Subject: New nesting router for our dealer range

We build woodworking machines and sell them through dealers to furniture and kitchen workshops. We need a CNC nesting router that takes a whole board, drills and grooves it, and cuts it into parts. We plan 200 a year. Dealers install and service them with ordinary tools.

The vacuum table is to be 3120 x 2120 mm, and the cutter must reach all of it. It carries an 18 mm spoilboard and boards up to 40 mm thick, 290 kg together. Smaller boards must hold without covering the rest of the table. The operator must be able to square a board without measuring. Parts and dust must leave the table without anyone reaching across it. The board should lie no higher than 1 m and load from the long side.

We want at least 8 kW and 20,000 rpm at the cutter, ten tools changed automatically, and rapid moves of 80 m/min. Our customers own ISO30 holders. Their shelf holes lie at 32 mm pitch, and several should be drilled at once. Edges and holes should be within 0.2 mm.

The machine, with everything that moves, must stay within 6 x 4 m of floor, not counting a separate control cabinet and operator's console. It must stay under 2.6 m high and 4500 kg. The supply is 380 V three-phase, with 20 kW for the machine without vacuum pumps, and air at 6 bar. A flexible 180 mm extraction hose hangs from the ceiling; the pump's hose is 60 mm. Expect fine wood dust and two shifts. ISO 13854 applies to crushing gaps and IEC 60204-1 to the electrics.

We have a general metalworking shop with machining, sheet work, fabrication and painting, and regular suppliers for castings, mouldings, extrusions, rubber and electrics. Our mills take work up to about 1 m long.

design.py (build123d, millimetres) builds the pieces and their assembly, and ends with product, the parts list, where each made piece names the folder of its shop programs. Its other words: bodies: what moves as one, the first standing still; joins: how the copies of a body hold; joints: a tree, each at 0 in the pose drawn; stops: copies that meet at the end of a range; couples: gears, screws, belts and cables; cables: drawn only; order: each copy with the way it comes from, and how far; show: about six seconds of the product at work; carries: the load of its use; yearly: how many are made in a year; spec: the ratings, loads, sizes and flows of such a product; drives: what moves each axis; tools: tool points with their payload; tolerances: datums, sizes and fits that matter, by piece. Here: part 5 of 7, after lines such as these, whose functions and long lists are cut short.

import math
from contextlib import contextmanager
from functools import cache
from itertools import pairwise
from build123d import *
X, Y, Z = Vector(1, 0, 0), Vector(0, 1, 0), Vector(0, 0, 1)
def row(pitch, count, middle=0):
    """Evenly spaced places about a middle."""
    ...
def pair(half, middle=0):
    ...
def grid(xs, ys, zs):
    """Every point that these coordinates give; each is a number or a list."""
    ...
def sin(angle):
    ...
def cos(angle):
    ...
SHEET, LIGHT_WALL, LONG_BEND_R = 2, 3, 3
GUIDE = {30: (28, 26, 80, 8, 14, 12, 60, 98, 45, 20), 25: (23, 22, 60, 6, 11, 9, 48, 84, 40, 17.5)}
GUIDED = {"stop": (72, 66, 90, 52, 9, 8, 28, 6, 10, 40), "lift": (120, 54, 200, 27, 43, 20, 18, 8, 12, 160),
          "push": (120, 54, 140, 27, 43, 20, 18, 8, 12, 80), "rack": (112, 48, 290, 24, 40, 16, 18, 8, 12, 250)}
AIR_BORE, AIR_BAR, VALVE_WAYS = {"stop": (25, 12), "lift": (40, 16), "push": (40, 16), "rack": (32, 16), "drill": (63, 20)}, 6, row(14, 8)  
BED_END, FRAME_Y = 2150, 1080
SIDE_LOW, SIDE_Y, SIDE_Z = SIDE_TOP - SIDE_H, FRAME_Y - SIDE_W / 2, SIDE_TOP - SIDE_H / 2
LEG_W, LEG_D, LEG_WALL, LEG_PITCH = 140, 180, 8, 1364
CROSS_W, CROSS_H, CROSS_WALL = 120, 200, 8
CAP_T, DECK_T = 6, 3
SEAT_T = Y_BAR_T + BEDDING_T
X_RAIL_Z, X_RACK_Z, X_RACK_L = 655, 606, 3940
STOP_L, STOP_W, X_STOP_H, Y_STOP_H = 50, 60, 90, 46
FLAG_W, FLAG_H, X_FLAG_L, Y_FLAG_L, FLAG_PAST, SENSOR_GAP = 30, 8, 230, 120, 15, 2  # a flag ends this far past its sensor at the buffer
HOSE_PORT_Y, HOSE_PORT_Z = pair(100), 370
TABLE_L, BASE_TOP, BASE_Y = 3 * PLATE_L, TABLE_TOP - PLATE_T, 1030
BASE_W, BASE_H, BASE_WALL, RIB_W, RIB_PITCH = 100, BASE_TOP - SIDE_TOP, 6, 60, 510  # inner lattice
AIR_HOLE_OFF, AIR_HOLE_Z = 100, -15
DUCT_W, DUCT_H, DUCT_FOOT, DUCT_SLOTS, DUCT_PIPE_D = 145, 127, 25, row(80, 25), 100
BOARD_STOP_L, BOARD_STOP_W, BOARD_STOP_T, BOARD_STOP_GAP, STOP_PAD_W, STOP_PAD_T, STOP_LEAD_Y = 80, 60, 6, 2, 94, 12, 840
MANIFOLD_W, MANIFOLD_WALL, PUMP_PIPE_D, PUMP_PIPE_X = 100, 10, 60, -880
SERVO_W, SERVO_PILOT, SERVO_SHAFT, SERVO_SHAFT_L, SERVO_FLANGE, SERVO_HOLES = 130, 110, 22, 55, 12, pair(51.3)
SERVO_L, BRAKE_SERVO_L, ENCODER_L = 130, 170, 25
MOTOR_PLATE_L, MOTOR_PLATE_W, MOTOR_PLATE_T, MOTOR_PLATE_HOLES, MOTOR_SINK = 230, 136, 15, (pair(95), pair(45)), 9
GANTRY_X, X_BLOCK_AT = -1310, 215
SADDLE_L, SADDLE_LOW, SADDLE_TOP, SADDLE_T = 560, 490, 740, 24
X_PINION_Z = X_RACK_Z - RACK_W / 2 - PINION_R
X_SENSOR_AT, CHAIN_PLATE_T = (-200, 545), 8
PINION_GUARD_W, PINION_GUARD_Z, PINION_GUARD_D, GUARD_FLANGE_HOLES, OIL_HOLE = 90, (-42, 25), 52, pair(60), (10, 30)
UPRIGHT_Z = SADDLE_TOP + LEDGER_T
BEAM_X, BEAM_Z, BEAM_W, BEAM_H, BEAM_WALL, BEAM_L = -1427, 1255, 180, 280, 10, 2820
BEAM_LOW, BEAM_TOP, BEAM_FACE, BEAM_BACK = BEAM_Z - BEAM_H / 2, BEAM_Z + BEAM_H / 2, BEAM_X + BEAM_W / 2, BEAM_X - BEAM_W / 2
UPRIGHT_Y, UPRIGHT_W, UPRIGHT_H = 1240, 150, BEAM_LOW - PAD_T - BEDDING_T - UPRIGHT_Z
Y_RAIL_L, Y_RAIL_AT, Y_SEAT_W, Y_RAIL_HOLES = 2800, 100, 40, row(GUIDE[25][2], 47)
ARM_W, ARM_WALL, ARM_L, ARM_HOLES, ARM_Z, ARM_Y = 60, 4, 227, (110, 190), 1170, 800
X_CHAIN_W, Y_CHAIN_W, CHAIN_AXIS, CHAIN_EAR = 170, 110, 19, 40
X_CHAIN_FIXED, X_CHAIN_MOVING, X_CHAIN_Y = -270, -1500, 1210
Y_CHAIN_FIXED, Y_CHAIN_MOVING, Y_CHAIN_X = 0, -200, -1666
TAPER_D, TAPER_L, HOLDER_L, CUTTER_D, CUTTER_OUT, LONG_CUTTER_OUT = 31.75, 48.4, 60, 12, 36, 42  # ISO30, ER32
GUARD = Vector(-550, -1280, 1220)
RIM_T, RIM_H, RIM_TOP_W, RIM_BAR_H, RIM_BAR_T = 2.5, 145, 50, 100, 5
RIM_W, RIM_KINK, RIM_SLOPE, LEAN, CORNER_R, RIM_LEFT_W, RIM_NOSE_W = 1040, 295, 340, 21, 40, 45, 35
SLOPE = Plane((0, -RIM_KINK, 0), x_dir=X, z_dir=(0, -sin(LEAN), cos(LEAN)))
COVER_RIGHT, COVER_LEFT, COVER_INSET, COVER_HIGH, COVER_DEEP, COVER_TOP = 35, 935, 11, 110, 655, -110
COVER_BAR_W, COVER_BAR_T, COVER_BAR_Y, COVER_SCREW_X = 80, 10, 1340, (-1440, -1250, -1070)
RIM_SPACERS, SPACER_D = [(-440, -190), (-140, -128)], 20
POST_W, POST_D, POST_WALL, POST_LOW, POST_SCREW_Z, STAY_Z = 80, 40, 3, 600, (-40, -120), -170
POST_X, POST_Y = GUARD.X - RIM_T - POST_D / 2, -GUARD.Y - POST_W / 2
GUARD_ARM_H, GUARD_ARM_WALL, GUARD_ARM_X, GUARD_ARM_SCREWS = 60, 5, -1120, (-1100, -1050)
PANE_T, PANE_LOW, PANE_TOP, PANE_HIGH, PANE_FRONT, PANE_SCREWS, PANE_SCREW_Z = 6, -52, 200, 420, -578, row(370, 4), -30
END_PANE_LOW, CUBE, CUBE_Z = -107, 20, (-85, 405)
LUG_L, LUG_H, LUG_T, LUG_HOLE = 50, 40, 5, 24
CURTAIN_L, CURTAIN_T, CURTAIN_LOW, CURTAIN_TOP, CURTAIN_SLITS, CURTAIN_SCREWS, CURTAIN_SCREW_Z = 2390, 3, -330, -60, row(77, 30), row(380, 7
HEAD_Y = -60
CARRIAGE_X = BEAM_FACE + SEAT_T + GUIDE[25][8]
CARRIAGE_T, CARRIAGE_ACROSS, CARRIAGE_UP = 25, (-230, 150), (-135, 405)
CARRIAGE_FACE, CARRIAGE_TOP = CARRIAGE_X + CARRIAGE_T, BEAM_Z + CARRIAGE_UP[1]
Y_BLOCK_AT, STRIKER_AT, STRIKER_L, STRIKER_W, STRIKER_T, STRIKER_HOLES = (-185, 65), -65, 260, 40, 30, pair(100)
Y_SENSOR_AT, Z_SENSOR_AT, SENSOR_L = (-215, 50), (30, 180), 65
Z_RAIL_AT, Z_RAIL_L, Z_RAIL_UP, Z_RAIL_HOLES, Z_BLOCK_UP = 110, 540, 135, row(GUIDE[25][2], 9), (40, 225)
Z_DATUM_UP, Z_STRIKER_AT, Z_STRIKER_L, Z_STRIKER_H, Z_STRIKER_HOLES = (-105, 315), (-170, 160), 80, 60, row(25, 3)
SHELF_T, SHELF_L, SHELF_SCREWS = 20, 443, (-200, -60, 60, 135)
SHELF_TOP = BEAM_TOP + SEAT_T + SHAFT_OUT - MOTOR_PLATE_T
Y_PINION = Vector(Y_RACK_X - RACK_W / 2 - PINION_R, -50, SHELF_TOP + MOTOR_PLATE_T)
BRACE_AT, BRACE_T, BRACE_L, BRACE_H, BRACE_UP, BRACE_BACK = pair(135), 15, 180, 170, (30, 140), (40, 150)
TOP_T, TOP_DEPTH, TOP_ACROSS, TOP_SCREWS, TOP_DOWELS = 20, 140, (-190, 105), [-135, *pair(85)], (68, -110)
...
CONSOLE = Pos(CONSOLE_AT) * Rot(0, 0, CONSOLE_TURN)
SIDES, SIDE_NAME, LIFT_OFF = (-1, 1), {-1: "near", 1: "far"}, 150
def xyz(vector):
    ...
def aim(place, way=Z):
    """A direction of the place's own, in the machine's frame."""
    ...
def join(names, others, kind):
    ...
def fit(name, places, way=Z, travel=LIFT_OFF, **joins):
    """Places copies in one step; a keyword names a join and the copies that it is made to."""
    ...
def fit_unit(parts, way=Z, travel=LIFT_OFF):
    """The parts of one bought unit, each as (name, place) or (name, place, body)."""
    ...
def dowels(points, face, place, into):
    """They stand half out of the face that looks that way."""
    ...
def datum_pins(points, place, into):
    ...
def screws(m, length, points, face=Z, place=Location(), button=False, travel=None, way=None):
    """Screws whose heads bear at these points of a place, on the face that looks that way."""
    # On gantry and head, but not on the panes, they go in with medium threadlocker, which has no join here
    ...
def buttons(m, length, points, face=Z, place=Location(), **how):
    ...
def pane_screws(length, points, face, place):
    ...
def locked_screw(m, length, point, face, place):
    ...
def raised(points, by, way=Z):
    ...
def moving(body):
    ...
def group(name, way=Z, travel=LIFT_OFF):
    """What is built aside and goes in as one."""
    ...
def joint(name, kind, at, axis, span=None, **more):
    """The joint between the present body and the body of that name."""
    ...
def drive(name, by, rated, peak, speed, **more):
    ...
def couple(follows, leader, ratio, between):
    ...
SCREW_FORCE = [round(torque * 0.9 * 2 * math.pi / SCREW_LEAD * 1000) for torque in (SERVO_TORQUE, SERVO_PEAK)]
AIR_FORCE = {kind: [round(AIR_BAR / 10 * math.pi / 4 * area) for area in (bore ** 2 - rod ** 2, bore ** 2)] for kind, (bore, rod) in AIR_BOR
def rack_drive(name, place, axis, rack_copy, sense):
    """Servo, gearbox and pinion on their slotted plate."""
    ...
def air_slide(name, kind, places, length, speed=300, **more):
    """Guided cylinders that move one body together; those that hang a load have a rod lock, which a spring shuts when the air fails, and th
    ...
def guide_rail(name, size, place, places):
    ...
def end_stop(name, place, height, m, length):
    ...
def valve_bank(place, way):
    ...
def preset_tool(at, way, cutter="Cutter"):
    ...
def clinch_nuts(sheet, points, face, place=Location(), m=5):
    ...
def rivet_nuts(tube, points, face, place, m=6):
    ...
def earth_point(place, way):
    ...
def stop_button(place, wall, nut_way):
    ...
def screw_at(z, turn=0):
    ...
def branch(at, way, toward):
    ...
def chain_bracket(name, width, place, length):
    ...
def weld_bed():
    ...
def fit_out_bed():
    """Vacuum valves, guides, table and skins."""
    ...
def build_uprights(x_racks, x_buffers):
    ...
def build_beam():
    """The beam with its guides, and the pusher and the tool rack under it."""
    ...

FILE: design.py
def build_carriage(y_rack, y_buffers):
    for across in Y_BLOCK_AT[::-1]:
        fit("Block 25", [on((BEAM_FACE + SEAT_T, HEAD_Y + across, z), X, Y) for z in pair(Y_RAIL_AT, BEAM_Z)], -Y, Y_RAIL_L / 2 + 150)
    carriage_at = on((CARRIAGE_X, HEAD_Y, BEAM_Z), X, Y)
    with group("carriage", [X * 2, Z * 40, X * 58, Z * 600]):
        carriage = fit("Carriage", carriage_at)
        datum_pins(Z_DATUMS, carriage_at, carriage)
        dowels(HOUSING_PINS, Z, carriage_at, carriage)
        dowels(TOP_PINS, Y, carriage_at, carriage)
        place = on((CARRIAGE_X, HEAD_Y + STRIKER_AT, BEAM_Z), -X, Y)
        striker = fit("Striker", place, -X)
        screws(8, 50, grid(STRIKER_HOLES, 0, STRIKER_T), Z, place)
        fit("Shelf", SHELF_AT, -X)
        fit("Shelf brace", [SHELF_AT + Y * y for y in BRACE_AT], Z, 250)
        screws(8, 30, raised(SHELF_HOLES + BRACE_HOLES, -9), Z, carriage_at)
        screws(8, 35, BRACE_SCREWS, -Z, Pos(SHELF_AT))
        chain_bracket("Y chain end", Y_CHAIN_W, on((Y_CHAIN_X, Y_CHAIN_MOVING, SHELF_TOP - SHELF_T), -Z, -Y), 16)
        fit("Home sensor", carriage_at * on((*Z_SENSOR_AT, SLIDE_X - NUT_BRACKET_D - SENSOR_GAP - CARRIAGE_X), -Z), -X)
        place = on(Y_PINION - Z * (MOTOR_PLATE_T + SHELF_T), -Z, Y)
        with group("y pinion guard", -Z):
            fit("Pinion guard", place * Pos(0, 0, DECK_T), -Z, weld=fit("Guard flange", place))
        buttons(5, 12, grid(GUARD_FLANGE_HOLES, 0, DECK_T), Z, place, travel=PINION_GUARD_D + 20)
        fit("Dock spacer", DOCK_SPACERS)
        screws(6, 30, raised(DOCK_SPACERS, -SHELF_T), -Z)
        fit("Box spacer", BOX_SPACERS)
        box_at, board_at = Pos(BOX_AT), on(BOX_AT + (-STANDOFF_L, *BOARD_AT), -X, -Y)
        with group("junction box", Z, 300):
            box = fit("Junction box", box_at)
            clinch_nuts(box, lid_screws(BOX_W, BOX_D - SHEET, BOX_LID_SCREWS) + TERMINAL_NUTS, X, box_at)
            clinch_nuts(box, raised(BOX_STAY_NUTS, -SHEET, X), -X, box_at)
            floor = fit("Box floor", box_at, -Z, weld=box)
            clinch_nuts(floor, grid(*BOX_FEET, 0), Z, box_at, 6)
            fit("Box tie bar", box_at * on((-SHEET, BOX_WINDOW_AT[1] - 9, 35), Z, -X), Z, 300, weld=box)
            fit("Earth stud", box_at * on((-SHEET, 120, 120), -X), -X, 200, weld=box)
            fit("Box roof", box_at * Pos(0, 0, BOX_H), weld=box)
            fit("Box entry", box_at * Pos(*BOX_WINDOW_AT), -Z, 30, press=floor)
            fit("Slot entry", box_at * on((0, *BOX_SLOT_AT), X, Y), X, 30, press=box)
            fit("Standoff", [box_at * on(p, -X) for p in BOARD_POSTS], X, 30, press=box)
            fit("Standoff", [box_at * on(p, Y) for p in BOX_SIDE_POSTS], -Y, 30, press=box)
            fit("Box plug", [box_at * on(p, -Y) for p in BOX_PLUGS], -Y, 30, press=box)
            fit("Sensor board", board_at, -X, 250)
            screws(3, 8, grid(*BOARD_HOLES, BOARD_T), Z, board_at)
            place = box_at * on((-SHEET, *TERMINAL_AT), -X, -Y)
            fit("Terminal strip", place, -X, 250)
            buttons(5, 8, grid(TERMINAL_HOLES, 0, 3), Z, place)
            fit("Box gasket", box_at * on((-BOX_D, 0, 0), -X, -Y), -X, glue=box)
            fit("Box lid", box_at * on((-BOX_D - BOX_GASKET_T, 0, 0), -X, -Y), -X)
            buttons(5, 10, lid_screws(BOX_W, BOX_D + BOX_GASKET_T + SHEET, BOX_LID_SCREWS), -X, box_at)
        screws(6, 55, raised(BOX_SPACERS, -SHELF_T), -Z)
    screws(6, 25, raised(Y_BLOCK_SCREWS, -7), Z, carriage_at)
    fit("Home sensor", carriage_at * Pos(*Y_SENSOR_AT, BEAM_FACE + FLAG_H + SENSOR_GAP - CARRIAGE_X), X)
    STOPS.extend({"joint": "y", "at": at, "between": striker + y_buffers[end]} for end, at in zip(SIDES, Y_RANGE))
    rack_drive("y", on(Y_PINION, Z, Y), "y", y_rack, -1)
    fit("Box stay", BOX_STAY_AT, Z, 350)
    buttons(5, 8, grid(DECK_T, 0, BOX_STAY_UP), X, Pos(BOX_STAY_AT))
    buttons(6, 16, [BOX_STAY_FOOT + Z * DECK_T], Z, Pos(BOX_STAY_AT))
    for across in pair(Z_RAIL_AT):
        guide_rail("Z rail", 25, carriage_at * on((across, Z_RAIL_UP, CARRIAGE_T), Z, Y), Z_RAIL_HOLES)
    with moving("z"):
        for up in Z_BLOCK_UP:
            fit("Block 25", [carriage_at * on((across, up, CARRIAGE_T), Z, Y) for across in pair(Z_RAIL_AT)], Z, Z_RAIL_L)
    # Z ends on the same blocks and buffers as Y
    return [end_stop("Y stop", carriage_at * on((Z_STRIKER_AT[0], up, CARRIAGE_T), Z, Y * -end), Y_STOP_H, 6, 55) for end, up in zip(SIDES, Z_STOP_UP)]


def build_z_screw():
    with group("ball screw", X):
        housing = fit("Bearing housing", screw_at(HOUSING_LOW))
        fit("Screw seal", screw_at(HOUSING_LOW), -Z, 30, press=housing)
        for z in (BEARING_LOW, BEARING_LOW + BEARING_W):
            fit_unit([("Bearing outer", screw_at(z)), ("Bearing inner", screw_at(z), "z screw")])
        cap = fit("Bearing cap", screw_at(BEARING_TOP))
        fit("Sleeve seal", screw_at(BEARING_TOP + CAP_SPIGOT + CAP_FLANGE) * Rot(180, 0, 0), Z, 30, press=cap)
        screws(5, 16, grid(CAP_HOLES, CAP_HOLES, CAP_SPIGOT + CAP_FLANGE), Z, screw_at(BEARING_TOP))
        with group("ball nut", -Z):
            ball_screw = fit_unit([("Ball screw", screw_at(BEARING_LOW), "z screw"), ("Ball nut", screw_at(NUT_LOW, 90), "z")])
            with moving("z"):
                fit("Nut bracket", screw_at(NUT_LOW + NUT_FLANGE), Z, 400)
                screws(5, 20, [(*p, 0) for p in NUT_HOLES], -Z, screw_at(NUT_LOW, 90))
        with moving("z screw"):
            fit("Bearing sleeve", screw_at(BEARING_TOP))
            for z in (0, LOCKNUT_H):
                fit("Locknut", screw_at(BEARING_TOP + SLEEVE_L + z))
            coupling = fit("Coupling", screw_at(COUPLING_LOW, -90), clamp=ball_screw[0])
    screws(8, 70, grid(HOUSING_D - SCREW_OUT - 20, *HOUSING_HOLES), X, screw_at(HOUSING_LOW))
    joint("z", "slide", (SCREW_X, HEAD_Y, BEAM_Z), Z, Z_RANGE)
    joint("z screw", "hinge", (SCREW_X, HEAD_Y, BEARING_LOW), Z)
    couple("z screw", "z", -360 / SCREW_LEAD, ball_screw)
    return coupling


def build_z_motor(coupling):
    """It goes on once the drill block has slid onto its rails from above."""
    fit("Top plate", screw_at(CARRIAGE_TOP))
    screws(8, 35, TOP_HOLES, Z, screw_at(CARRIAGE_TOP))
    place = screw_at(CARRIAGE_TOP + TOP_T, 90)
    z_motor = fit_unit([("Brake servo", place), ("Brake servo rotor", place, "z screw")])
    join(coupling, z_motor[1], "clamp")
    with moving("z screw"):
        screws(5, 16, COUPLING_SCREWS, Y, screw_at(COUPLING_LOW, -90), travel=80)
    screws(8, 30, grid(SERVO_HOLES, SERVO_HOLES, SERVO_FLANGE), Z, place)
    drive("z", z_motor, *SCREW_FORCE, 500, brake=True)


def hose_cuff(at, hood_spigot, turn):
    cuff = fit("Hose cuff", at + Z * HOOD_CUFF[0], Z, 80, press=hood_spigot)
    fit("Branch clip", Pos(at + Z * (HOOD_CUFF[0] + 5)) * Rot(0, 0, turn), Z, 80, clamp=cuff)


def build_drill_lift(slide_at):
    """The drill block rides on two rails. Its cylinder holds it down with 1870 N, and the rod lock with as much again."""
    for across in DRILL_RAIL_AT:
        guide_rail("Drill rail", 25, slide_at * on((across, middle(SLIDE_UP), SLIDE_T), Z, Y), DRILL_RAIL_HOLES)
    with moving("drill lift"):
        place, plate_at, quills = Pos(DRILL_AT), on((DRILL_PLATE_X, HEAD_Y, BEAM_Z), X, Y), {k: DRILL_AT + p for k, p in enumerate(QUILLS, 1)}
        with group("drill lift", Z, 400):
            fit("Drill plate", plate_at)
            fit("Block 25", [slide_at * on(p, Z, Y) for p in grid(DRILL_RAIL_AT, DRILL_BLOCK_UP, SLIDE_T)], -X)
            screws(6, 20, raised(DRILL_GUIDE_SCREWS, -7), Z, plate_at)
            fit("Drill foot", DRILL_FOOT_AT, -X)
            screws(8, 25, raised(DRILL_FOOT_SCREWS, -9), Z, plate_at)
            with group("drill block", X):
                spindles = {k: Pos(at) * Rot(0, 0, 45) for k, at in quills.items()}
                parts = [("Drill block", place), ("Drill rotor", DRILL_AT + DRILL_MOTOR_AT, "drill motor")]
                parts += [(name, at, f"{body} {k}") for name, body in (("Quill", "quill"), ("Drill spindle", "drill")) for k, at in spindles.items()]
                motor = fit_unit(parts)[:2]
                dowels(DRILL_DOWELS, -X, place, motor[0])
                with group("drill hood", -Z):
                    drill_hood = fit("Drill hood", place)
                    spigot = fit("Hood spigot", place * Pos(*DRILL_PIPE_AT), weld=drill_hood)
                    fit("Drill brush", place * Pos(0, 0, -HOOD_T), -Z)
                    buttons(4, 12, DRILL_BRUSH_HOLES, Z, place)
                    hose_cuff(DRILL_AT + DRILL_PIPE_AT, spigot, -45)
                buttons(5, 12, raised(DRILL_HOOD_HOLES, -HOOD_T), -Z, place)
                for k, at in quills.items():
                    with moving(f"drill {k}"):  # neighbours turn opposite ways, so right-hand and left-hand bits alternate
                        fit("Left drill bit" if k % 2 else "Drill bit", at - Z * 25, -Z)
                        fit("Set screw", spindles[k] * on(BIT_SCREW, X), aim(spindles[k], X), 12)
            screws(8, 25, raised(DRILL_SCREWS, 9), -Z, plate_at)
        joint("drill motor", "hinge", DRILL_AT + DRILL_MOTOR_AT, Z)
        drive("drill motor", motor, 5.4, 11, 3000 * 6)
        for k, at in quills.items():
            joint(f"quill {k}", "slide", at, -Z, (0, DRILL_STROKE))
            drive(f"quill {k}", [motor[0], f"Quill-{k}"], 340, 340, 300)
            with moving(f"quill {k}"):
                joint(f"drill {k}", "hinge", at, Z)
            leader = k - 1 if k > 2 else 2
            if k == 2:
                couple("drill 2", "drill motor", -2, ["Drill spindle-2", motor[1]])
            else:
                couple(f"drill {k}", f"drill {leader}", -1, [f"Drill spindle-{k}", f"Drill spindle-{leader}"])
        cylinder = fit_unit([("Drill cylinder", DRILL_CYLINDER_AT, "z"), ("Drill rod", DRILL_CYLINDER_AT)], [Z * 55, Y * -200])
        fit("Rod nut", on(DRILL_FOOT_AT, -Z, Y), -Z, 40)
    screws(8, 90, DRILL_CYLINDER_SCREWS, -Y, Pos(DRILL_CYLINDER_AT))
    joint("drill lift", "slide", (DRILL_PLATE_X, HEAD_Y + middle(DRILL_RAIL_AT), BEAM_Z + middle(DRILL_BLOCK_UP)), -Z, (0, DRILL_LIFT))
    drive("drill lift", cylinder, *AIR_FORCE["drill"], 300, brake=True)


def build_slide(z_buffers):
    """Spindle, hood, drill block and the cylinder that balances them."""
    with moving("z"):
        slide_at = on((SLIDE_X, HEAD_Y, BEAM_Z), X, Y)
        fit("Riser bar", [slide_at * Pos(across, 0, -RISER_T) for across in pair(Z_RAIL_AT)], X)
        with group("slide", X):
            slide = fit("Slide", slide_at)
            dowels(NUT_PINS, -Z, slide_at, slide)
            dowels(ADAPTER_PINS, Z, slide_at, slide)
            datum_pins(DRILL_DATUMS, slide_at, slide)
            striker = fit("Z striker", slide_at * on(Z_STRIKER_AT, -Z, Y), -X)
            screws(8, 25, raised(Z_STRIKER_SCREWS, -9), Z, slide_at)
            place = Pos(SLIDE_FACE, SPINDLE_AT.Y, BEAM_Z + SLIDE_UP[0])
            fit("Hood apron", place, -Z)
            buttons(5, 10, grid(*APRON_HOLES, -SHEET), -Z, place, travel=APRON_H + 20)
        screws(6, 55, raised(Z_BLOCK_SCREWS, -7), Z, slide_at)
        screws(8, 25, raised(NUT_SCREWS, -9), Z, slide_at)
        STOPS.extend({"joint": "z", "at": at, "between": striker + buffer} for at, buffer in zip(Z_RANGE, z_buffers))
        place = slide_at * Pos(SPINDLE_ACROSS, 0, SLIDE_T)
        with group("spindle", X):
            *motor, gripper, _ = fit_unit([("Spindle", SPINDLE_AT), ("Spindle shaft", SPINDLE_AT, "spindle"), ("Gripper", SPINDLE_AT + Z * (TAPER_L - GAUGE_OUT), "spindle"), ("Spindle fan", SPINDLE_AT + Z * (SPINDLE_L - COWL_L))])
            dowels(SPINDLE_PINS, -X, Pos(SPINDLE_AT), motor[0])
            fit("Spindle adapter", place, -X)
            screws(8, 20, grid(*SPINDLE_HOLES, 9), -Z, place)
            with moving("spindle"):
                join(preset_tool(SPINDLE_AT - Z * GAUGE_OUT, -Z), gripper, "clamp")
        screws(8, 30, grid(*ADAPTER_HOLES, ADAPTER_T), Z, place)
        joint("spindle", "hinge", SPINDLE_AT, -Z)
        drive("spindle", motor, 6.4, 7.7, 24000 * 6)

        air_slide("hood", "lift", [on((SLIDE_FACE, HEAD_Y + HOOD_LIFT_AT, BEAM_Z + LIFT_UP), X, -Z)], 60)
        with moving("hood"):
            place = Pos(SPINDLE_AT.X, SPINDLE_AT.Y, LIFT_LOW)
            with group("hood", [Z * -265, X * 400]):
                hood = fit("Hood top", place)
                skirt = fit("Hood skirt", place, -Z, weld=hood)
                clinch_nuts(skirt, raised(BRUSH_SCREWS, -SHEET, X), -X, place)
                fit("Hood band", place, -Z, weld=skirt)
                hose_cuff(place.position + HOOD_PIPE_AT, fit("Hood spigot", place * Pos(*HOOD_PIPE_AT), weld=hood), 45)
                fit("Hood brush", place, -Z)
                buttons(5, 10, raised(BRUSH_SCREWS, 4, X), X, place)
            screws(8, 12, HOOD_SCREWS, -Z, place, travel=HOOD_H + BRUSH_H + 20)
        build_drill_lift(slide_at)

        place = on((BALANCE_AT.X, HEAD_Y + SLIDE_ACROSS[0], BALANCE_FOOT), -Z, X)
        fit("Balance angle", place, -Y)
        screws(8, 25, ANGLE_SCREWS, Y, place)
        # Air under its piston bears the slide's weight with 990 N; it is no drive, and has 8 of stroke to spare at each buffer
        fit_unit([("Balance cylinder", BALANCE_AT, "y"), ("Balance rod", BALANCE_AT)], [Z * 35, Y * -200])
        fit("Rod nut", on((BALANCE_AT.X, BALANCE_AT.Y, BALANCE_FOOT - ANGLE_T), -Z, Y), -Z, 40)
    screws(8, 25, BALANCE_SCREWS, -Y, Pos(BALANCE_AT))


def build_outrigger():
    place, plate_at = Pos(OUTRIGGER_AT), Pos(OUTRIGGER_PLATE_AT)
    with group("outrigger", Y):
        stub = fit("Outrigger stub", place * Pos(OUTRIGGER_W / 2, -(OUTRIGGER_W + OUTRIGGER_STUB_L) / 2, 0), Y, weld=fit("Outrigger plate", plate_at))
        arm = fit("Outrigger", place, Y, weld=stub)
        for end, x in zip(SIDES, (DECK_T, OUTRIGGER_L - DECK_T)):
            fit("Outrigger cap", place * on((x, 0, 0), X * end, Y), X * end, weld=arm)
        rivet_nuts(arm, OUTRIGGER_NUTS, Z, place)
        for name, unit_at, points in (("Lubricator", Pos(LUBRICATOR_AT, 0, OUTRIGGER_H / 2) * Rot(0, 0, 90), grid(0, UNIT_HOLES, 6)),
                                      ("Seal air regulator", Pos(REGULATOR_AT, 0, OUTRIGGER_H / 2), grid(REGULATOR_HOLES, 0, 6))):
            fit(name, place * unit_at)
            screws(6, 20, points, Z, place * unit_at)
        valve_bank(plate_at * on((VALVE_BANK_AT[0], 0, VALVE_BANK_AT[1]), Y, X), Y)
    screws(8, 25, OUTRIGGER_SCREWS, Y, plate_at)
    # It sees the lower guide block 17 before the buffer
    fit("Home sensor", on((CARRIAGE_X + LOW_SENSOR_AT[0], HEAD_Y + Z_RAIL_AT + GUIDE[25][6] / 2 + SENSOR_GAP, BEAM_Z + LOW_SENSOR_AT[1]), Y), Y)

def build_extraction():
    with group("dock"):
        fit("Dock spigot", DOCK_AT + Z * DOCK_T, weld=fit("Dock plate", DOCK_AT))
    buttons(6, 16, [p + Z * (DOCK_Z + DOCK_T) for p in DOCK_POSTS])
    fit("Main clip", on(DOCK_AT + Z * (DOCK_T + SPIGOT_L - CUFF + 14), Z, Y), clamp="Pusher hose-1")
    dampers, ducts = {}, {"pusher": ("Main", branch(FORK_AT + LEFT_WAY * LONG_LEG_L, LEFT_WAY, Y), MAIN_DAMPER_L)}
    ducts |= {name: ("Branch", branch(BRANCH_AT + BRANCH_WAY[side] * BRANCH_LEG_L, BRANCH_WAY[side], Z), BRANCH_DAMPER_L) for side, name in zip(SIDES, ("drill", "spindle"))}
    with group("manifold", Z, 400):
        port = fit("Port", branch(FORK_AT, PORT_WAY, LEFT_WAY))
        long_leg = fit("Long leg", branch(FORK_AT, LEFT_WAY, PORT_WAY), LEFT_WAY, weld=port)
        short_leg = fit("Short leg", branch(FORK_AT, RIGHT_WAY, PORT_WAY), RIGHT_WAY, weld=port + long_leg)
        reducer = fit("Reducer", on(FORK_AT + RIGHT_WAY * (SHORT_LEG_L + CONE_L), -RIGHT_WAY), RIGHT_WAY, weld=short_leg)
        stem = fit("Branch stem", branch(BRANCH_AT, -RIGHT_WAY, Y), RIGHT_WAY, weld=reducer)
        fit("Duct ring", on(BRANCH_AT - RIGHT_WAY * (BRANCH_STEM_L - 20), RIGHT_WAY), RIGHT_WAY, 200, weld=stem)
        for way in BRANCH_WAY.values():
            fit("Branch leg", branch(BRANCH_AT, way, -RIGHT_WAY), way, weld=stem)
        cheeks = fit("Strut cheek", [on(STRUT_ROOT + LEFT_WAY * side * STRUT_W / 2, LEFT_WAY * side, RIGHT_WAY) for side in SIDES], RIGHT_WAY, 60, weld=long_leg)
        strut = fit("Strut", branch(STRUT_KNEE, RIGHT_WAY, -Z), Y, weld=cheeks)
        fit("Strut foot", Pos(STRUT_X, HEAD_Y, SHELF_TOP), -Z, weld=fit("Strut post", STRUT_KNEE, -Z, weld=strut))
        for (name, (size, place, length)), leg in zip(ducts.items(), long_leg + ["Branch leg-1", "Branch leg-2"]):
            shaft = place * Pos(0, 0, length / 2)
            dampers[name] = fit_unit([(f"{size} damper", place), (f"{size} blade", shaft, f"{name} damper")], aim(place), 80)
            join(dampers[name][0], leg, "weld")  # with its actuator taken off
            joint(f"{name} damper", "hinge", shaft.position, aim(place, X), (0, 90))
            drive(f"{name} damper", dampers[name], 3, 3, 180)
    screws(8, 30, grid(0, STRUT_HOLES, STRUT_FOOT_T), Z, Pos(STRUT_X, HEAD_Y, SHELF_TOP), way=[Z * 330, X * -70, Y * -700])
    for (name, (size, place, _)), start in zip(ducts.items(), (PUSHER_HOSE_AT, *BRANCH_HOSE_AT.values())):
        way = aim(place)
        with group(f"{name} hose", way, 60):
            tube = fit(f"{name.title()} hose", start, press=dampers[name][0])  # a soft hose, pushed over the collar and held by its clip
            fit(f"{size} clip", on(start + way * 14, way, aim(place, Y)), -way, 40, clamp=tube)
    place = screw_at(CARRIAGE_TOP + TOP_T)
    fit("Hose guide", place, -Y, 250)
    screws(6, 16, raised(GUIDE_SCREWS, HOSE_GUIDE_T - TOP_T), Z, place)


def build_guard():
    fit("Home sensor", on((GANTRY_X - X_SENSOR_AT[0], -FRAME_Y - FLAG_H - SENSOR_GAP, X_SENSOR_AT[1]), -Y), -Y)  # the far limit of X
    guard_at, front_at = Pos(GUARD), Pos(GUARD.X, 0, GUARD.Z)
    for side in SIDES:
        place = Pos(GUARD_ARM_X, side * POST_Y, UPRIGHT_Z + GUARD_ARM_H / 2)
        with group(f"{SIDE_NAME[side]} post"):
            arm, post_at = fit("Guard arm", place), Pos(POST_X, side * POST_Y, GUARD.Z)
            fit("Arm pad", place * Pos(0, 0, GUARD_ARM_WALL - GUARD_ARM_H / 2), -X, weld=arm)
            post = fit("Guard post", post_at, X, weld=arm)
            rivet_nuts(post, RIM_NUTS, X, post_at)
            if side < 0:
                rivet_nuts(post, [STAY_NUT], -Y, post_at)
        screws(10, 35, grid(GUARD_ARM_SCREWS, side * POST_Y, SADDLE_TOP), -Z)
    with group("front rim"):
        fit("Rim bar", front_at * Pos(-RIM_TOP_W, 0, 0), -Z, weld=fit("Front rim", front_at))
        for y in pair(GUARD.Y / 2):
            place = front_at * on((-RIM_TOP_W, y, 0), -X, -Y)
            fit("Long pane", place, -X)
            pane_screws(12, grid(PANE_SCREWS, PANE_SCREW_Z, PANE_T), Z, place)
        place = front_at * on((-RIM_TOP_W, 0, 0), -X, -Y)
        fit("Curtain", place, -X)
        fit("Curtain bar", place * Pos(0, CURTAIN_SCREW_Z, CURTAIN_T), -X)
        buttons(5, 12, grid(CURTAIN_SCREWS, CURTAIN_SCREW_Z, CURTAIN_T + 3), Z, place)
    buttons(6, 16, grid(0, pair(POST_Y), POST_SCREW_Z), X, front_at)
    bar_at, stay_at = Pos(GUARD.X, -COVER_BAR_Y, UPRIGHT_Z), guard_at * on((-COVER_RIGHT, 0, STAY_Z), Z, -Y)
    with group("end guard", -Y, 700):
        with group("end rim"):
            rim = fit("End rim", guard_at)
            rim_top = fit("Rim top", guard_at, weld=rim)
            fit("Short rim spacer", [guard_at * on((-RIM_T, *p), -X) for p in RIM_SPACERS], -X, weld=rim)
            fit("Long rim spacer", [guard_at * on((RIM_T - RIM_W, *p), X) for p in RIM_SPACERS], X, weld=rim)
            for x, lugs in ((END_PANE_X[1], LUGS), (END_PANE_X[0] - LUG_T, LUGS[:3])):
                fit("Pane lug", [guard_at * on((x, *edge), X, (0, cos(lean), sin(lean))) for edge, lean, _ in lugs], -Z, weld=rim_top)
        with group("drive cover", -SLOPE.z_dir, 300):
            cover = fit("Drive cover", guard_at)
            fit("Cover bar", bar_at, Y, weld=cover)
            fit("Cover stay", stay_at, X, weld=cover)
        for x, face in ((-COVER_RIGHT - SHEET, -X), (SHEET - COVER_LEFT, X)):
            buttons(6, 12, [(x, *p) for p in RIM_SPACERS], face, guard_at)
        for name, x, face, lugs, cube in (("Right pane", END_PANE_X[1] - PANE_T, -X, LUGS, CUBE_X[1]), ("Left pane", END_PANE_X[0], X, LUGS[:3], CUBE_X[0])):
            place, inside = guard_at * on((x, 0, 0), X, Y), PANE_T * (face.X > 0)
            with group(name.lower(), Z, 250):
                fit(name, place)
                fit("Pane corner", [guard_at * Pos(cube, PANE_FRONT, z) for z in CUBE_Z], face)
                pane_screws(16, [(*p, PANE_T - inside) for p in CUBE_SCREWS], Z * -face.X, place)
            pane_screws(12, [(*lug[2], inside) for lug in lugs], Z * face.X, place)
        place = guard_at * on((0, PANE_FRONT, 0), -Y, X)
        fit("End pane", place, -Y)
        pane_screws(16, grid(CUBE_X, [z - 10 for z in CUBE_Z], PANE_T), Z, place)
    screws(8, 25, grid([x - GUARD.X for x in COVER_SCREW_X], 0, COVER_BAR_T), Z, bar_at)
    buttons(6, 16, [STAY_SCREW], -Y, guard_at)


def build_console():
    ahead, aside = aim(CONSOLE, X), aim(CONSOLE, Y)
    with group("console"):
        runners = fit("Runner", [CONSOLE * Pos(RUNNER_X, y, CASTOR_H + RUNNER_H / 2) for y in RUNNER_Y])
        tie = fit("Runner tie", CONSOLE * Pos(-PC_BOX_D / 2, middle(TIE_ENDS), CASTOR_H + RUNNER_H / 2), weld=runners)
        column = fit("Column", CONSOLE, weld=runners[1])
        place = CONSOLE * Pos(PC_BOX_AT)
        floor = fit("PC floor", place, weld=tie + runners[:1])
        pc_box = fit("PC box", place, Z, weld=column + floor)
        clinch_nuts(pc_box, lid_screws(PC_BOX_W, PC_BOX_D - SHEET, PC_LID_SCREWS), X, place)
        fit("PC roof", place * Pos(0, 0, PC_BOX_H), weld=pc_box)
        monitor_at = CONSOLE * on(MONITOR_AT, X, Y)
        fit("Monitor arm", monitor_at, -aside, weld=column)
        with group("desk", ahead):
            desk = fit("Desk", CONSOLE * Pos(0, DESK_Y, DESK_TOP), weld=column)
            fit("Desk arm", CONSOLE * Pos(DESK_D / 2, 0, DESK_TOP - DESK_H + DESK_ARM_H / 2), -Z, weld=desk)
        fit("Grommet", place * Pos(PC_FLOOR_LEAD), press=floor)
        for lead, face in ((DESK_LEAD, X), (MONITOR_LEAD, -Y)):
            fit("Grommet", CONSOLE * on(lead, face), aim(CONSOLE, face), 30, press=column)
        fit("Computer", place, -ahead, 250)
        buttons(5, 10, raised(PC_FEET, -SHEET), -Z, place)
        fit("PC lid", place * on((-PC_BOX_D, 0, 0), -X, -Y), -ahead)
        buttons(5, 8, lid_screws(PC_BOX_W, PC_BOX_D + SHEET, PC_LID_SCREWS), -X, place)
        for runner, y in zip(runners, RUNNER_Y):
            for end in SIDES:
                fit("Runner plug", CONSOLE * on((RUNNER_X + end * RUNNER_L / 2, y, CASTOR_H + RUNNER_H / 2), Z, X * end), ahead * end, press=runner)
                place = CONSOLE * Pos(RUNNER_X + end * CASTOR_SPAN, y, CASTOR_H)
                rivet_nuts(runner, [(0, 0, 0)], -Z, place, 8)
                fit_unit([("Castor", place), ("Castor wheel", place * on(CASTOR_AXLE, Y))], -Z)
        fit("Button panel", CONSOLE * on((0, 0, 0), X, Y), ahead)
        fit("Button", [CONSOLE * on((SHEET, 0, z), X) for z in BUTTON_Z], ahead)
        fit("Button nut", [CONSOLE * on((-LIGHT_WALL, 0, z), -X) for z in BUTTON_Z], -ahead)
        stop_button(CONSOLE * on((0, 0, ESTOP_Z), X), LIGHT_WALL, -ahead)
        fit("Access plug", [CONSOLE * on((-COLUMN_D, 0, z), -X) for z in (ESTOP_Z, *BUTTON_Z)], -ahead, 30, press=column)
        fit("Column plug", CONSOLE * Pos(-COLUMN_D / 2, 0, COLUMN_TOP), press=column)
        fit("Keyboard", CONSOLE * Pos(KEYBOARD_AT), rests=desk)
        fit("Mouse", CONSOLE * Pos(MOUSE_AT), rests=desk)
        fit_unit([("Monitor", monitor_at), ("Screen", monitor_at * Pos(0, 0, MONITOR_D - 3))], ahead)
        buttons(4, 12, grid(VESA, VESA, -MONITOR_ARM_T), -Z, monitor_at)


def build_cabinet():
    cabinet_at = Pos(CABINET_AT) * Rot(0, 0, 90)
    with group("cabinet"):
        floor = fit("Cabinet floor", cabinet_at * on((0, 0, PLINTH_H), -Z, X))
        fit("Plinth", [cabinet_at * Pos(p) for p in grid(-CABINET_D / 2, pair(CABINET_W / 2 - CABINET_FRAME), PLINTH_H / 2)], -Z, weld=floor)
        fit("Earth stud", cabinet_at * Pos(-120, PANEL_W / 2, PLINTH_H + SHEET), weld=floor)
        cabinet = fit("Cabinet", cabinet_at, weld=floor)
        fit("Cabinet tie bar", cabinet_at * on((CABINET_WINDOW_X + 18, SHEET - CABINET_W / 2, PLINTH_H + 35), Z, Y), Z, CABINET_TOP, weld=cabinet)
        fit("Cabinet roof", cabinet_at * Pos(0, 0, CABINET_TOP), weld=cabinet)
        panel_at = cabinet_at * on((-SHEET - PANEL_OUT, 0, DOOR_Z), -X, -Y)
        fit("Panel batten", [panel_at * Pos(0, up, 0) for up in PANEL_HOLES[1]], -Y, CABINET_D, weld=cabinet)
        door_at = cabinet_at * Pos(-CABINET_D, 0, 0)
        door_stop = fit("Door stop", door_at * Pos(SHEET, CABINET_FRAME - CABINET_W / 2, LOCK_AT[1]), [Y * 20, X * -100, Y * -200], weld=cabinet)
        clinch_nuts(cabinet, FAN_NUTS, -Y, cabinet_at)
        fit("Cabinet entry", cabinet_at * on((CABINET_WINDOW_X, 0, PLINTH_H), -Z, X), Z, 30, press=floor)
        with group("mounting panel", -Y, CABINET_D + 20):
            mounting_panel = fit("Mounting panel", panel_at)
            clinch_nuts(mounting_panel, PANEL_NUTS, -Z, panel_at)
            clinch_nuts(mounting_panel, [EARTH_AT - Z * DECK_T], -Z, panel_at, 6)
            earth_point(panel_at * on(EARTH_AT, Z, X), -Y)
        buttons(6, 12, grid(*PANEL_HOLES, DECK_T), Z, panel_at)
        for name, (*_, places) in UNITS.items():
            fit(name, [panel_at * Pos(p + Z * DECK_T) for p in places], -Y, CABINET_D + 20)
        buttons(5, 10, raised(PANEL_NUTS, DECK_T + 3), Z, panel_at)
        place = cabinet_at * on((FAN_AT[0], CABINET_W / 2, FAN_AT[1]), Y, X)
        fit("Fan", place, -X)
        buttons(5, 20, grid(FAN_HOLES, FAN_HOLES, 12), Z, place)
        place = cabinet_at * on(SWITCH_AT - Y * SHEET, Y, X)
        switch = fit("Main switch", place, [X * 25, Y * -100, X * 60, Y * -400])
        buttons(4, 12, grid(SWITCH_HOLES, SWITCH_HOLES, SHEET), Z, place)
        fit("Switch handle", place, -X, press=switch)
        stop_button(cabinet_at * on(CABINET_STOP_AT, Y), SHEET, [X * 100, Y * -300])
        fit("Door seal", door_at * Pos(0, 0, DOOR_Z), -Y, glue=cabinet)
        hinges = [door_at * Pos(-HINGE_OUT, (DOOR_W + DOOR_GAP) / 2, z) for z in HINGE_Z]
        # The hinges' halves are welded to cabinet and door before these are painted, and the door is hung on them open
        with moving("door"), group("door", -Y):
            door = fit("Door", door_at)
            fit("Earth stud", door_at * on((SHEET, 330, 480), X), Y, weld=door)
            fit("Filter mat", door_at * Pos(SHEET, 0, VENT_Z), Y, glue=door)
            for place in hinges:
                pin, socket = fit_unit([("Hinge pin", place, "bed"), ("Hinge socket", place)], -Y)
                join(pin, cabinet, "weld")
                join(socket, door, "weld")
            place = door_at * on((0, *LOCK_AT), -X, -Y)
            lock = fit_unit([("Lock", place), ("Lock stem", place, "lock")], -Y)
            buttons(4, 8, LOCK_SCREWS, X, door_at)
            joint("lock", "hinge", place.position, -Y, (0, 90), holds_by=lock)
            with moving("lock"):
                fit("Lock cam", place * Pos(0, 0, -CAM_BACK), Y)
                locked_screw(5, 10, (0, 0, -CAM_BACK - DECK_T), -Z, place)
        joint("door", "hinge", hinges[0].position, -Z, (0, 193), holds_by="hand")
        STOPS.append({"joint": "door", "at": 0, "between": door + door_stop})


weld_bed()
on_bed = fit_out_bed()
joint("x", "slide", (GANTRY_X, 0, X_RAIL_Z), X, X_RANGE)
with moving("x"):
    build_uprights(*on_bed)
    on_beam = build_beam()
    joint("y", "slide", (CARRIAGE_X, HEAD_Y, BEAM_Z), Y, Y_RANGE)
    with moving("y"):
        z_stops = build_carriage(*on_beam)
        z_coupling = build_z_screw()
        build_slide(z_stops)
        build_z_motor(z_coupling)
        build_outrigger()
        build_extraction()
    build_guard()
# Console and cabinet stand on the floor by themselves, and count to the bed's body
build_console()
build_cabinet()


# ======== Cables, tubes and hoses

CABLES = []
POWER, ENCODER, EARTH, SIGNAL = "orange rubber", "#3c3f46 rubber", "#b5c827 plastic", "#c8c8cc plastic"
AIR, OIL, HOSE = "blue plastic", "#d9c98a plastic", "clear #e6e1e4 plastic"


def cable(d, finish, *stages):
    """Stages are a body and the corners that ride on it; a corner's fourth number is its radius."""
    corners = [(body, Vector(*tuple(p)[:3]), (*p, 4 * d)[3]) for body, points in zip(stages[::2], stages[1::2]) for p in points]
    through, ends = [], (0, len(corners) - 1)
    for k, (body, at, radius) in enumerate(corners):
        for other in (k - 1, k + 1):
            if other in range(len(corners)):
                run = corners[other][1] - at
                reach = 0 if k in ends else min(radius, run.length * (0.9 if other in ends else 0.5))
                through.append([body, xyz(at + run.normalized() * reach), xyz(run.normalized() * (other - k))])
    twice = [n for k, (a, b) in enumerate(pairwise(through)) if (Vector(a[1]) - Vector(b[1])).length < 1 for n in ((k, k + 1) if a[0] != b[0] else (k,))]
    CABLES.append({"d": d, "finish": finish, "through": [point for k, point in enumerate(through) if k not in twice]})


def point_on(copy, point):
    name, number = copy.rsplit("-", 1)
    return (PLACES[name][int(number) - 1] * Pos(point)).position


def lead_to(copy, point, face, length=45):
    """The last two corners of a cable that ends square on a face of a copy."""
    return [point_on(copy, Vector(point) + face * length), point_on(copy, point)]


def terminal(copy, along=0, face=-Y):
    _, height, depth, _ = UNITS[copy.rsplit("-", 1)[0]]
    return lead_to(copy, Vector(along, 0, depth / 2) + face * height / 2, face, 50)


def sockets(copy, length):
    return lead_to(copy, (SERVO_W / 2 + 22, 0, length - 25), X), lead_to(copy, (SERVO_W / 2 + 10, 0, length + ENCODER_L / 2), X, 57)


def sensor_plug(number):
    return lead_to(f"Home sensor-{number}", (0, 0, SENSOR_L + 8), Z, 22)


def valve_port(number, station, way=-1):
    """One of the two outlets of a station: -1 drives a cylinder out, 1 back."""
    return lead_to(f"Valve bank-{number}", (40, VALVE_WAYS[station], 25 + 9 * way), X, 30)


def earth_stud(number):
    return lead_to(f"Earth stud-{number}", (0, 0, 14), Z, 30)


WINDOW_Y = CABINET_AT.Y + CABINET_WINDOW_X
X_RUNS, Y_RUNS = (X_TRAY_Z + SHEET + CHAIN_AXIS, SADDLE_LOW - CHAIN_PLATE_T - CHAIN_AXIS), (ARM_Z + ARM_W / 2 + SHEET + CHAIN_AXIS, SHELF_TOP - SHELF_T - CHAIN_AXIS)
X_LOOP, Y_LOOP, RISE_X, MAINS_X = 235, -860, -1690, 660


def from_cabinet(start, d):
    """Out of a terminal, down through the cabinet's floor and forward along the ground."""
    knee, end = start
    return [end, knee, (knee.X, WINDOW_Y, knee.Z), (knee.X, WINDOW_Y, d / 2), (knee.X, WINDOW_Y - 350, d / 2)]


def x_chain(lane, d):
    """Corners on the bed, then on the gantry."""
    y, radius = X_CHAIN_Y + lane, (X_RUNS[1] - X_RUNS[0]) / 2
    return [(lane - 1150, 1700 - lane, d / 2), (lane - 1150, y, d / 2), (-950, y, X_RUNS[0]), (X_LOOP, y, X_RUNS[0], radius)], [(X_LOOP, y, X_RUNS[1], radius), (RISE_X, y, X_RUNS[1])]


def y_chain(lane):
    """Corners on the gantry, then on the carriage."""
    x, radius = Y_CHAIN_X + lane, (Y_RUNS[1] - Y_RUNS[0]) / 2
    return [(x, X_CHAIN_Y, Y_RUNS[0]), (x, Y_LOOP, Y_RUNS[0], radius)], [(x, Y_LOOP, Y_RUNS[1], radius), (x, -80, Y_RUNS[1])]


def head_cable(d, finish, start, x_lane, y_lane, *onward):
    (on_bed, rising), (in_tray, on_carriage) = x_chain(x_lane, d), y_chain(y_lane)
    cable(d, finish, "bed", start + on_bed, "x", rising + in_tray, "y", on_carriage, *onward)


def into_box(lane, z):
    x, y = BOX_AT.X + BOX_WINDOW_AT[0] + lane, BOX_AT.Y + BOX_WINDOW_AT[1]
    return [(x, 20, Y_RUNS[1] - 5), (x, y, Y_RUNS[1] - 5), (x, y, z)]


def through_box(lane, y, z):
    return into_box(lane, z - 80) + [(BOX_AT.X - BOX_D / 2 + lane, y, z), (BOX_AT.X + 20, y, z)]


def strip_way(k, face=Y):
    return lead_to("Terminal strip-1", Vector(TERMINAL_WAYS[k], 0, 30) + face * 25, face, 20)


def board_plug(at):
    return lead_to("Sensor board-1", at + Z * 9, Z, 20)


def head_tube(start, via, body, end):
    cable(6, AIR, "y", start[::-1] + [(start[0].X, start[0].Y, tuple(via[0])[2]), *via], body, end)


def at_console(*points):
    return [(CONSOLE * Pos(p)).position for p in points]


def lay_drive_cables():
    """Spindle, drill motor, Y and Z servos and control run through both chains, the X servos through the X chain only, power and signals in lanes of their own."""
    head_cable(16, POWER, from_cabinet(terminal("Inverter-1", -40), 16), -75, -45, "y", through_box(-45, 113, 1741) + [(-1130, 60, 1800)],
               "z", [(-981, -15, 1790), *lead_to("Spindle-1", (SPINDLE_W / 2 + 23, 15, 280), Z, 107)])
    head_cable(10, POWER, from_cabinet(terminal("Motor starter-1"), 10), -60, -29, "y", through_box(-29, 113, 1712) + [(-1130, 70, 1740), (-940, 20, 1760)],
               "drill lift", [(-930, -218, 1700), *lead_to("Drill block-1", DRILL_SOCKET, X)])
    for k, (d, finish) in enumerate(((10, POWER), (7, ENCODER))):
        for number, (motor, length, x_lanes, y_lanes, slot_y) in enumerate((("Brake servo-1", BRAKE_SERVO_L, (-47, 26), (-16, 28), 92), ("Servo-3", SERVO_L, (-34, 36), (-3, 38), 74)), 1):
            head_cable(d, finish, from_cabinet(terminal(f"Servo drive-{number}", 30 * k - 15), d), x_lanes[k], y_lanes[k],
                       "y", through_box(y_lanes[k], slot_y, (1706, 1740)[k]) + sockets(motor, length)[k])
        on_bed, rising = x_chain((-21, 46)[k], d)
        plug_in = sockets("Servo-2", SERVO_L)[k]
        cable(d, finish, "bed", from_cabinet(terminal("Servo drive-3", 30 * k - 15), d) + on_bed, "x", rising + [(RISE_X, plug_in[0].Y, X_PINION_Z), plug_in[1]])
        on_bed, rising = x_chain((-8, 56)[k], d)
        plug_in, x = sockets("Servo-1", SERVO_L)[k], BEAM_BACK - 45 - 15 * k
        cable(d, finish, "bed", from_cabinet(terminal("Servo drive-4", 30 * k - 15), d) + on_bed,
              "x", rising + [(x, X_CHAIN_Y, Y_RUNS[0]), (x, -UPRIGHT_Y, Y_RUNS[0]), (RISE_X + 60, -UPRIGHT_Y, 900), (RISE_X + 60, -UPRIGHT_Y, X_PINION_Z), (-1480, -1330 - 15 * k, X_PINION_Z), *plug_in])
    head_cable(12, SIGNAL, from_cabinet(terminal("Controller-1", 60), 12), 68, 49, "y", into_box(49, 1660) + [(-1530, -20, 1660), *strip_way(0)])
    for number, lane in ((2, 77), (1, 82)):
        on_bed, rising = x_chain(lane, 4)
        across = [(BEAM_BACK - 30, X_CHAIN_Y, Y_RUNS[0]), (BEAM_BACK - 30, -X_CHAIN_Y, Y_RUNS[0]), (RISE_X + 80, -X_CHAIN_Y, 900)] if number == 1 else []
        plug_in = sensor_plug(number)
        cable(4, SIGNAL, "bed", from_cabinet(terminal("Controller-1", lane + 10), 4) + on_bed, "x", rising + across + [(RISE_X + 80, plug_in[0].Y, plug_in[0].Z), *plug_in])
    start, end = sensor_plug(6), sensor_plug(1)  # the two near sensors share one cable from a Y plug on
    cable(4, SIGNAL, "x", [*start[::-1], start[0] - Z * 65, end[0] - Z * 65, *end])


def lay_head_signals():
    """They meet at the board and the terminal strip."""
    for k, finish in enumerate(("red plastic", "blue plastic", *[SIGNAL] * 4)):
        cable(2, finish, "y", strip_way(7 + k)[::-1] + board_plug(BOARD_FEED + X * (2.5 * k - 6.25)))
    for k, route in enumerate(([*sensor_plug(4)[::-1], (-1226, -275, 1350), (-1270, -305, 1375), (-1310, -340, 1445), (-1560, -330, 1445)], [*sensor_plug(3)[::-1], (-1345, 110, 1440)])):
        cable(4, SIGNAL, "y", route + [(-1517 - 5 * k, 114, 1445), (-1517 - 5 * k, 114, 1760), *board_plug(BOARD_PLUGS[k])])
    for k, (onward, end) in enumerate((([], lead_to("Lift cylinder-1", (-GUIDED["lift"][2], -30, GUIDED["lift"][3]), -X, 60)),
                                       ([(-1120, -130, 1790), (-1120, -140, 1640)], lead_to("Drill cylinder-1", (0, 20, DRILL_CYLINDER_L), Z, 15)))):
        cable(4, SIGNAL, "y", board_plug(BOARD_PLUGS[2 + k])[::-1] + [(-1540, 62 + 5 * k, 1750), (-1470, 62 + 5 * k, 1750), (-1340, 108 + 5 * k, 1775), (-1130, 108 + 5 * k, 1790), *onward], "z", end)
    cable(4, SIGNAL, "y", strip_way(13)[::-1] + [(-1545, 78, 1680), (-1540, 78, 1724), (-1470, 78, 1724), (-1340, 104, 1760), (-1130, 50, 1810)], "z", lead_to("Spindle fan-1", FAN_SOCKET, Z, 120))
    cable(4, SIGNAL, "y", strip_way(14, -Y)[::-1] + [(-1540, 120, 1570), (-1540, 120, 1445), (-1284, 190, 1445), (-1284, 190, 1150), *sensor_plug(5)])
    cable(7, SIGNAL, "y", strip_way(5)[::-1] + [(-1545, 52, 1680), (-1540, 52, 1748), (-1470, 52, 1752), (-1340, 100, 1775), (-1130, 45, 1830)], "z", [(-975, -45, 1830), *lead_to("Spindle-1", (SPINDLE_W / 2 + 23, -15, 280), Z, 107)])
    cable(7, SIGNAL, "y", strip_way(6)[::-1] + [(-1545, 45, 1680), (-1540, 45, 1712), (-1470, 45, 1712), (-1340, 104, 1730), (-1130, 85, 1750), (-940, 30, 1775)],
          "drill lift", [(-930, -150, 1720), *lead_to("Drill block-1", (QUILLS[4][0], 0, DRILL_CASE_H + 60), Z, 60)])
    for k, route in enumerate(([(-1400, 150, 1450), (-1370, 150, 1661), *lead_to("Valve bank-3", (0, -56, 30), -Y)],
                               [(-1300, 240, 1450), (-1240, 300, 1345), *lead_to("Lubricator-1", (30, 43.5, 100), Y)])):
        cable(7, SIGNAL, "y", strip_way(3 + k, -Y)[::-1] + [(-1530 - 12 * k, 132, 1575), (-1530 - 12 * k, 132, 1450), *route])


def lay_air_tubes():
    """Air comes in at the service unit on the back of the bed and passes from bank to bank; each cylinder has two tubes, but the balance cylinder only one."""
    inlet, outlet = (lead_to("Air unit-1", (35 * side, 0, 34), X * side, 70) for side in SIDES)
    cable(12, AIR, "bed", [(inlet[0].X, 1500, 6), (inlet[0].X, inlet[0].Y, 6), *inlet])
    cable(12, AIR, "bed", [*outlet[::-1], (outlet[0].X, outlet[0].Y, 6), (-1900, 400, 6), (-1900, 400, 690), *lead_to("Valve bank-1", (-32, 0, 25), -X)])
    head_cable(12, AIR, [*lead_to("Valve bank-1", (0, -56, 25), -Y)[::-1], (-1750, 260, 700), (-1750, 260, 6), (-1500, 1700, 6)], 9, 12, "y", [(Y_CHAIN_X + 12, 185, 1448), (-1400, 185, 1448), *lead_to("Valve bank-3", (0, 56, 25), Y, 56)])
    cable(8, AIR, "x", [(Y_CHAIN_X + 12, 700, Y_RUNS[0] + 6), (Y_CHAIN_X + 12, 620, 1300), *lead_to("Valve bank-2", (0, 56, 25), Y)])
    for way in SIDES:
        for k in range(8):
            port = lead_to(f"Stop cylinder-{k + 1}", (-57 + 3.5 * way, -GUIDED["stop"][0] / 2, 25 + 9 * way), -Y, AIR_HOLE_OFF - GUIDED["stop"][0] / 2)
            hole, side, low = port[0], math.copysign(1, port[0].Y), 500 + 4 * way
            beam_x = min(row(LEG_PITCH / 2, 7), key=lambda x: abs(x - hole.X))
            rise, lane = beam_x + math.copysign(max(abs(hole.X - beam_x), CROSS_W / 2 + 25), hole.X - beam_x), side * 280 + 8 * k
            up = side * (780 - 4 * way)
            cable(6, AIR, "bed", valve_port(1, k // 2, way)[::-1] + [(-1600, lane, low), (rise, lane, low), (rise, up, low), (rise, up, hole.Z), (hole.X, side * 870, hole.Z), *port])
        for k, side in enumerate(SIDES, 9):  # the board stops share one station
            half, low = GUIDED["stop"][0] / 2, 650 + 4 * way
            port = lead_to(f"Stop cylinder-{k}", (-57 + 3.5 * way, -side * half, 25 + 9 * way), Y * -side, BASE_Y - BASE_W / 2 - half - STOP_LEAD_Y)
            cable(6, AIR, "bed", valve_port(1, 4, way)[::-1] + [(port[0].X, side * 60, low), (port[0].X, port[0].Y, low), *port])
        for k, kind in enumerate(("push", "push", "rack", "rack")):
            copy = f"{kind.title()} cylinder-{k % 2 + 1}"
            width, _, length, axis = GUIDED[kind][:4]
            toward_middle = Y * (1 if aim(PLACES[copy[:-2]][k % 2], Y).Y * (k % 2 - 0.5) < 0 else -1)
            port = lead_to(copy, Vector(-15 if way > 0 else 15 - length, 0, axis) + toward_middle * width / 2, toward_middle, 30 + 4 * way)
            start, drop, lane, over = valve_port(2, k // 2, way), BEAM_BACK - 39 + 14 * (k // 2), 300 - 16 * k + 4 * way, ARM_Z + ARM_W - 4 * way
            below = [(drop, port[0].Y, port[0].Z)] * (kind == "rack")
            cable(6, AIR, "x", start[::-1] + [(drop, lane, start[0].Z), (drop, lane, over), (drop, port[0].Y, over), *below, *port])
        head_tube(valve_port(3, 0, way), raised([(-1135, 190, 1730)], 4 * way), "z", lead_to("Lift cylinder-1", (-GUIDED["lift"][2], 21 + 9 * way, GUIDED["lift"][3]), -X, 60))
        head_tube(valve_port(3, 1, way), raised([(-1340, 160, 1447), (-1340, -420, 1447), (-1220, -440, 1447)], 4 * way), "z",
                  lead_to("Drill cylinder-1", (10, -DRILL_CYLINDER_W / 2, DRILL_CYLINDER_L / 2 - 110 * way), -Y))
    release, seal_air = (lead_to("Spindle-1", (SPINDLE_W / 2 + 24, y, 320), X, 40) for y in (-35, 35))
    head_tube(valve_port(3, 2), [(-1120, 120, 1706), (-1110, 55, 1706), (-900, 0, 1706)], "z", release)
    cable(6, AIR, "y", lead_to("Valve bank-3", (22, 56, 36), Y, 80)[::-1] + [(-1200, 270, 1283), *lead_to("Seal air regulator-1", (-20, 0, 38), -X)])
    cable(6, AIR, "y", lead_to("Seal air regulator-1", (20, 0, 38), X, 35)[::-1] + [(-932, 270, 1714), (-880, 150, 1714), (-900, 10, 1714)], "z", seal_air)
    head_tube(valve_port(3, 3), [(-1112, 130, 1728), (-1102, 55, 1728), (-915, -20, 1728), (-915, -120, 1728)], "drill lift", lead_to("Drill block-1", (QUILLS[5][0], 0, DRILL_CASE_H + 60), Z, 60))
    head_tube(valve_port(3, 4), [(-1348, 160, 1440), (-1348, -322, 1440)], "y", lead_to("Balance cylinder-1", (-32, 0, 14), -X, 30))
    for k, (copy, d, length) in enumerate((("Main damper-1", MAIN_D, MAIN_DAMPER_L), ("Branch damper-1", BRANCH_D, BRANCH_DAMPER_L), ("Branch damper-2", BRANCH_D, BRANCH_DAMPER_L))):
        start, end = valve_port(3, k + 5), lead_to(copy, (d / 2 + 20, 0, length / 2 - 26), -Z, 30)
        along_strut = [(start[0].X, start[0].Y, 1680), (STRUT_X + 5 * k, 105, 1680), (STRUT_X + 5 * k - 20, -25, 1720), (STRUT_X + 5 * k - 25, -32, 1950)]
        cable(4, "black rubber", "y", start[::-1] + along_strut + ([(-1500, 50, 1980)], *([(-1290, HEAD_Y + 90 * side, 1970), (-1250, HEAD_Y + 140 * side, 2060)] for side in SIDES))[k] + end)

def lay_oil_lines():
    """To the blocks of all three axes, the ball nut and the three pinions."""
    y_feed, z_feed, pinion_feed, x_feed = (lead_to("Lubricator-1", (x, 50, z), Y, 30)[::-1] for x in pair(30) for z in (24, 32))
    cable(4, OIL, "y", y_feed + [(-930, 232, 1269), (-1284, 232, 1269), (-1292, 140, 1355), *lead_to("Block 25-2", (GUIDE[25][7] / 2, 0, 30), X)])
    z_block = lead_to("Block 25-8", (0, -GUIDE[25][6] / 2, 30), -Y)
    cable(4, OIL, "y", z_feed + [(-930, 232, 1277), (-1200, 232, 1277), (-1215, 215, 1480)], "z", z_block)
    cable(4, OIL, "z", z_block[::-1] + [(-1226, 115, 1387), (-1226, 5, 1387), *lead_to("Ball nut-1", (31, 0, NUT_FLANGE / 2), X, 34)])
    nozzle = lambda number, side: lead_to(f"Pinion guard-{number}", (side * (PINION_GUARD_W / 2 - SHEET), *OIL_HOLE), X * side)
    cable(4, OIL, "y", pinion_feed + [(-1284, 300, 1269), (-1284, 215, 1445), (-1406, 150, 1445), *nozzle(3, 1)])
    in_tray, on_carriage = y_chain(-54)
    for side, block_30, lane in ((-1, 2, BEAM_BACK - 20), (1, 4, RISE_X + 50)):
        down = [(RISE_X + 50, side * 1160, 900), (RISE_X + 50, side * 1160, 690)]
        to_block = lead_to(f"Block 30-{block_30}", (-GUIDE[30][7] / 2, 0, 32), -X)
        across = [(lane, X_CHAIN_Y, Y_RUNS[0]), (lane, side * 1160, Y_RUNS[0])]
        if side > 0:
            cable(4, OIL, "y", x_feed + [(-1284, 300, 1277), (-1284, 225, 1447), (on_carriage[0][0], 225, 1447), *on_carriage[::-1]], "x", in_tray[::-1] + across + down + to_block)
        else:
            cable(4, OIL, "x", [in_tray[0], *across, *down, *to_block])
        cable(4, OIL, "x", to_block[::-1] + [(-1615, side * 1133, 610), (-1520, side * 1133, 610), (-1480, side * 1128, 573), *nozzle(SIDES.index(side) + 1, -side)])


def lay_chains():
    for side in SIDES:
        on_bed, rising = x_chain(side * (X_CHAIN_W / 2 + 6), 12)
        cable(12, "black plastic", "bed", [(X_CHAIN_FIXED + 25, *on_bed[-1][1:3]), on_bed[-1]], "x", [rising[0], (X_CHAIN_MOVING + 25, *rising[0][1:3])])
        in_tray, on_carriage = y_chain(side * (Y_CHAIN_W / 2 + 6))
        cable(12, "black plastic", "x", [(in_tray[0][0], Y_CHAIN_FIXED - 25, Y_RUNS[0]), in_tray[1]], "y", [on_carriage[0], (in_tray[0][0], Y_CHAIN_MOVING - 25, Y_RUNS[1])])


def lay_hoses():
    """Vacuum to the six zones, and dust from the hoods and the end duct."""
    # Each is a ribbed hose, pushed onto its spigots and clipped there
    for valve, (port, lane) in enumerate(((4, 620), (5, 575), (6, 530), (3, -440), (2, -485), (1, -530)), 1):
        outlet, tail = point_on(f"Valve body-{valve}", (0, 70, -75)), point_on(f"Hose tail-{port}", (0, 0, -50))
        cable(32, "grey plastic", "bed", [outlet, (outlet.X, lane, outlet.Z, 100), (tail.X, lane, outlet.Z, 100), (tail.X, tail.Y, SIDE_LOW), tail])
    inlet = point_on("Pump spigot-1", (0, 0, SPIGOT_L))
    cable(PUMP_PIPE_D, "grey plastic", "bed", [inlet, (inlet.X, HOSE_PORT_Y[0], inlet.Z), (-1400, HOSE_PORT_Y[0], HOSE_PORT_Z), (-BED_END - 40, HOSE_PORT_Y[0], HOSE_PORT_Z)])
    inlet = point_on("Deck spigot-1", (0, 0, 0))
    cable(DUCT_PIPE_D, HOSE, "bed", [inlet, (inlet.X, 0, HOSE_PORT_Z, 260), (1000, HOSE_PORT_Y[1], HOSE_PORT_Z), (-BED_END - 40, HOSE_PORT_Y[1], HOSE_PORT_Z)])
    for body, end, number in (("hood", SPINDLE_HOSE_END, 1), ("drill lift", DRILL_HOSE_END, 2)):  # the lengths down to the two cuffs, which stretch as the hoods move
        cable(BRANCH_D, HOSE, "y", [end], body, [point_on(f"Hood spigot-{number}", (0, 0, SPIGOT_L))])
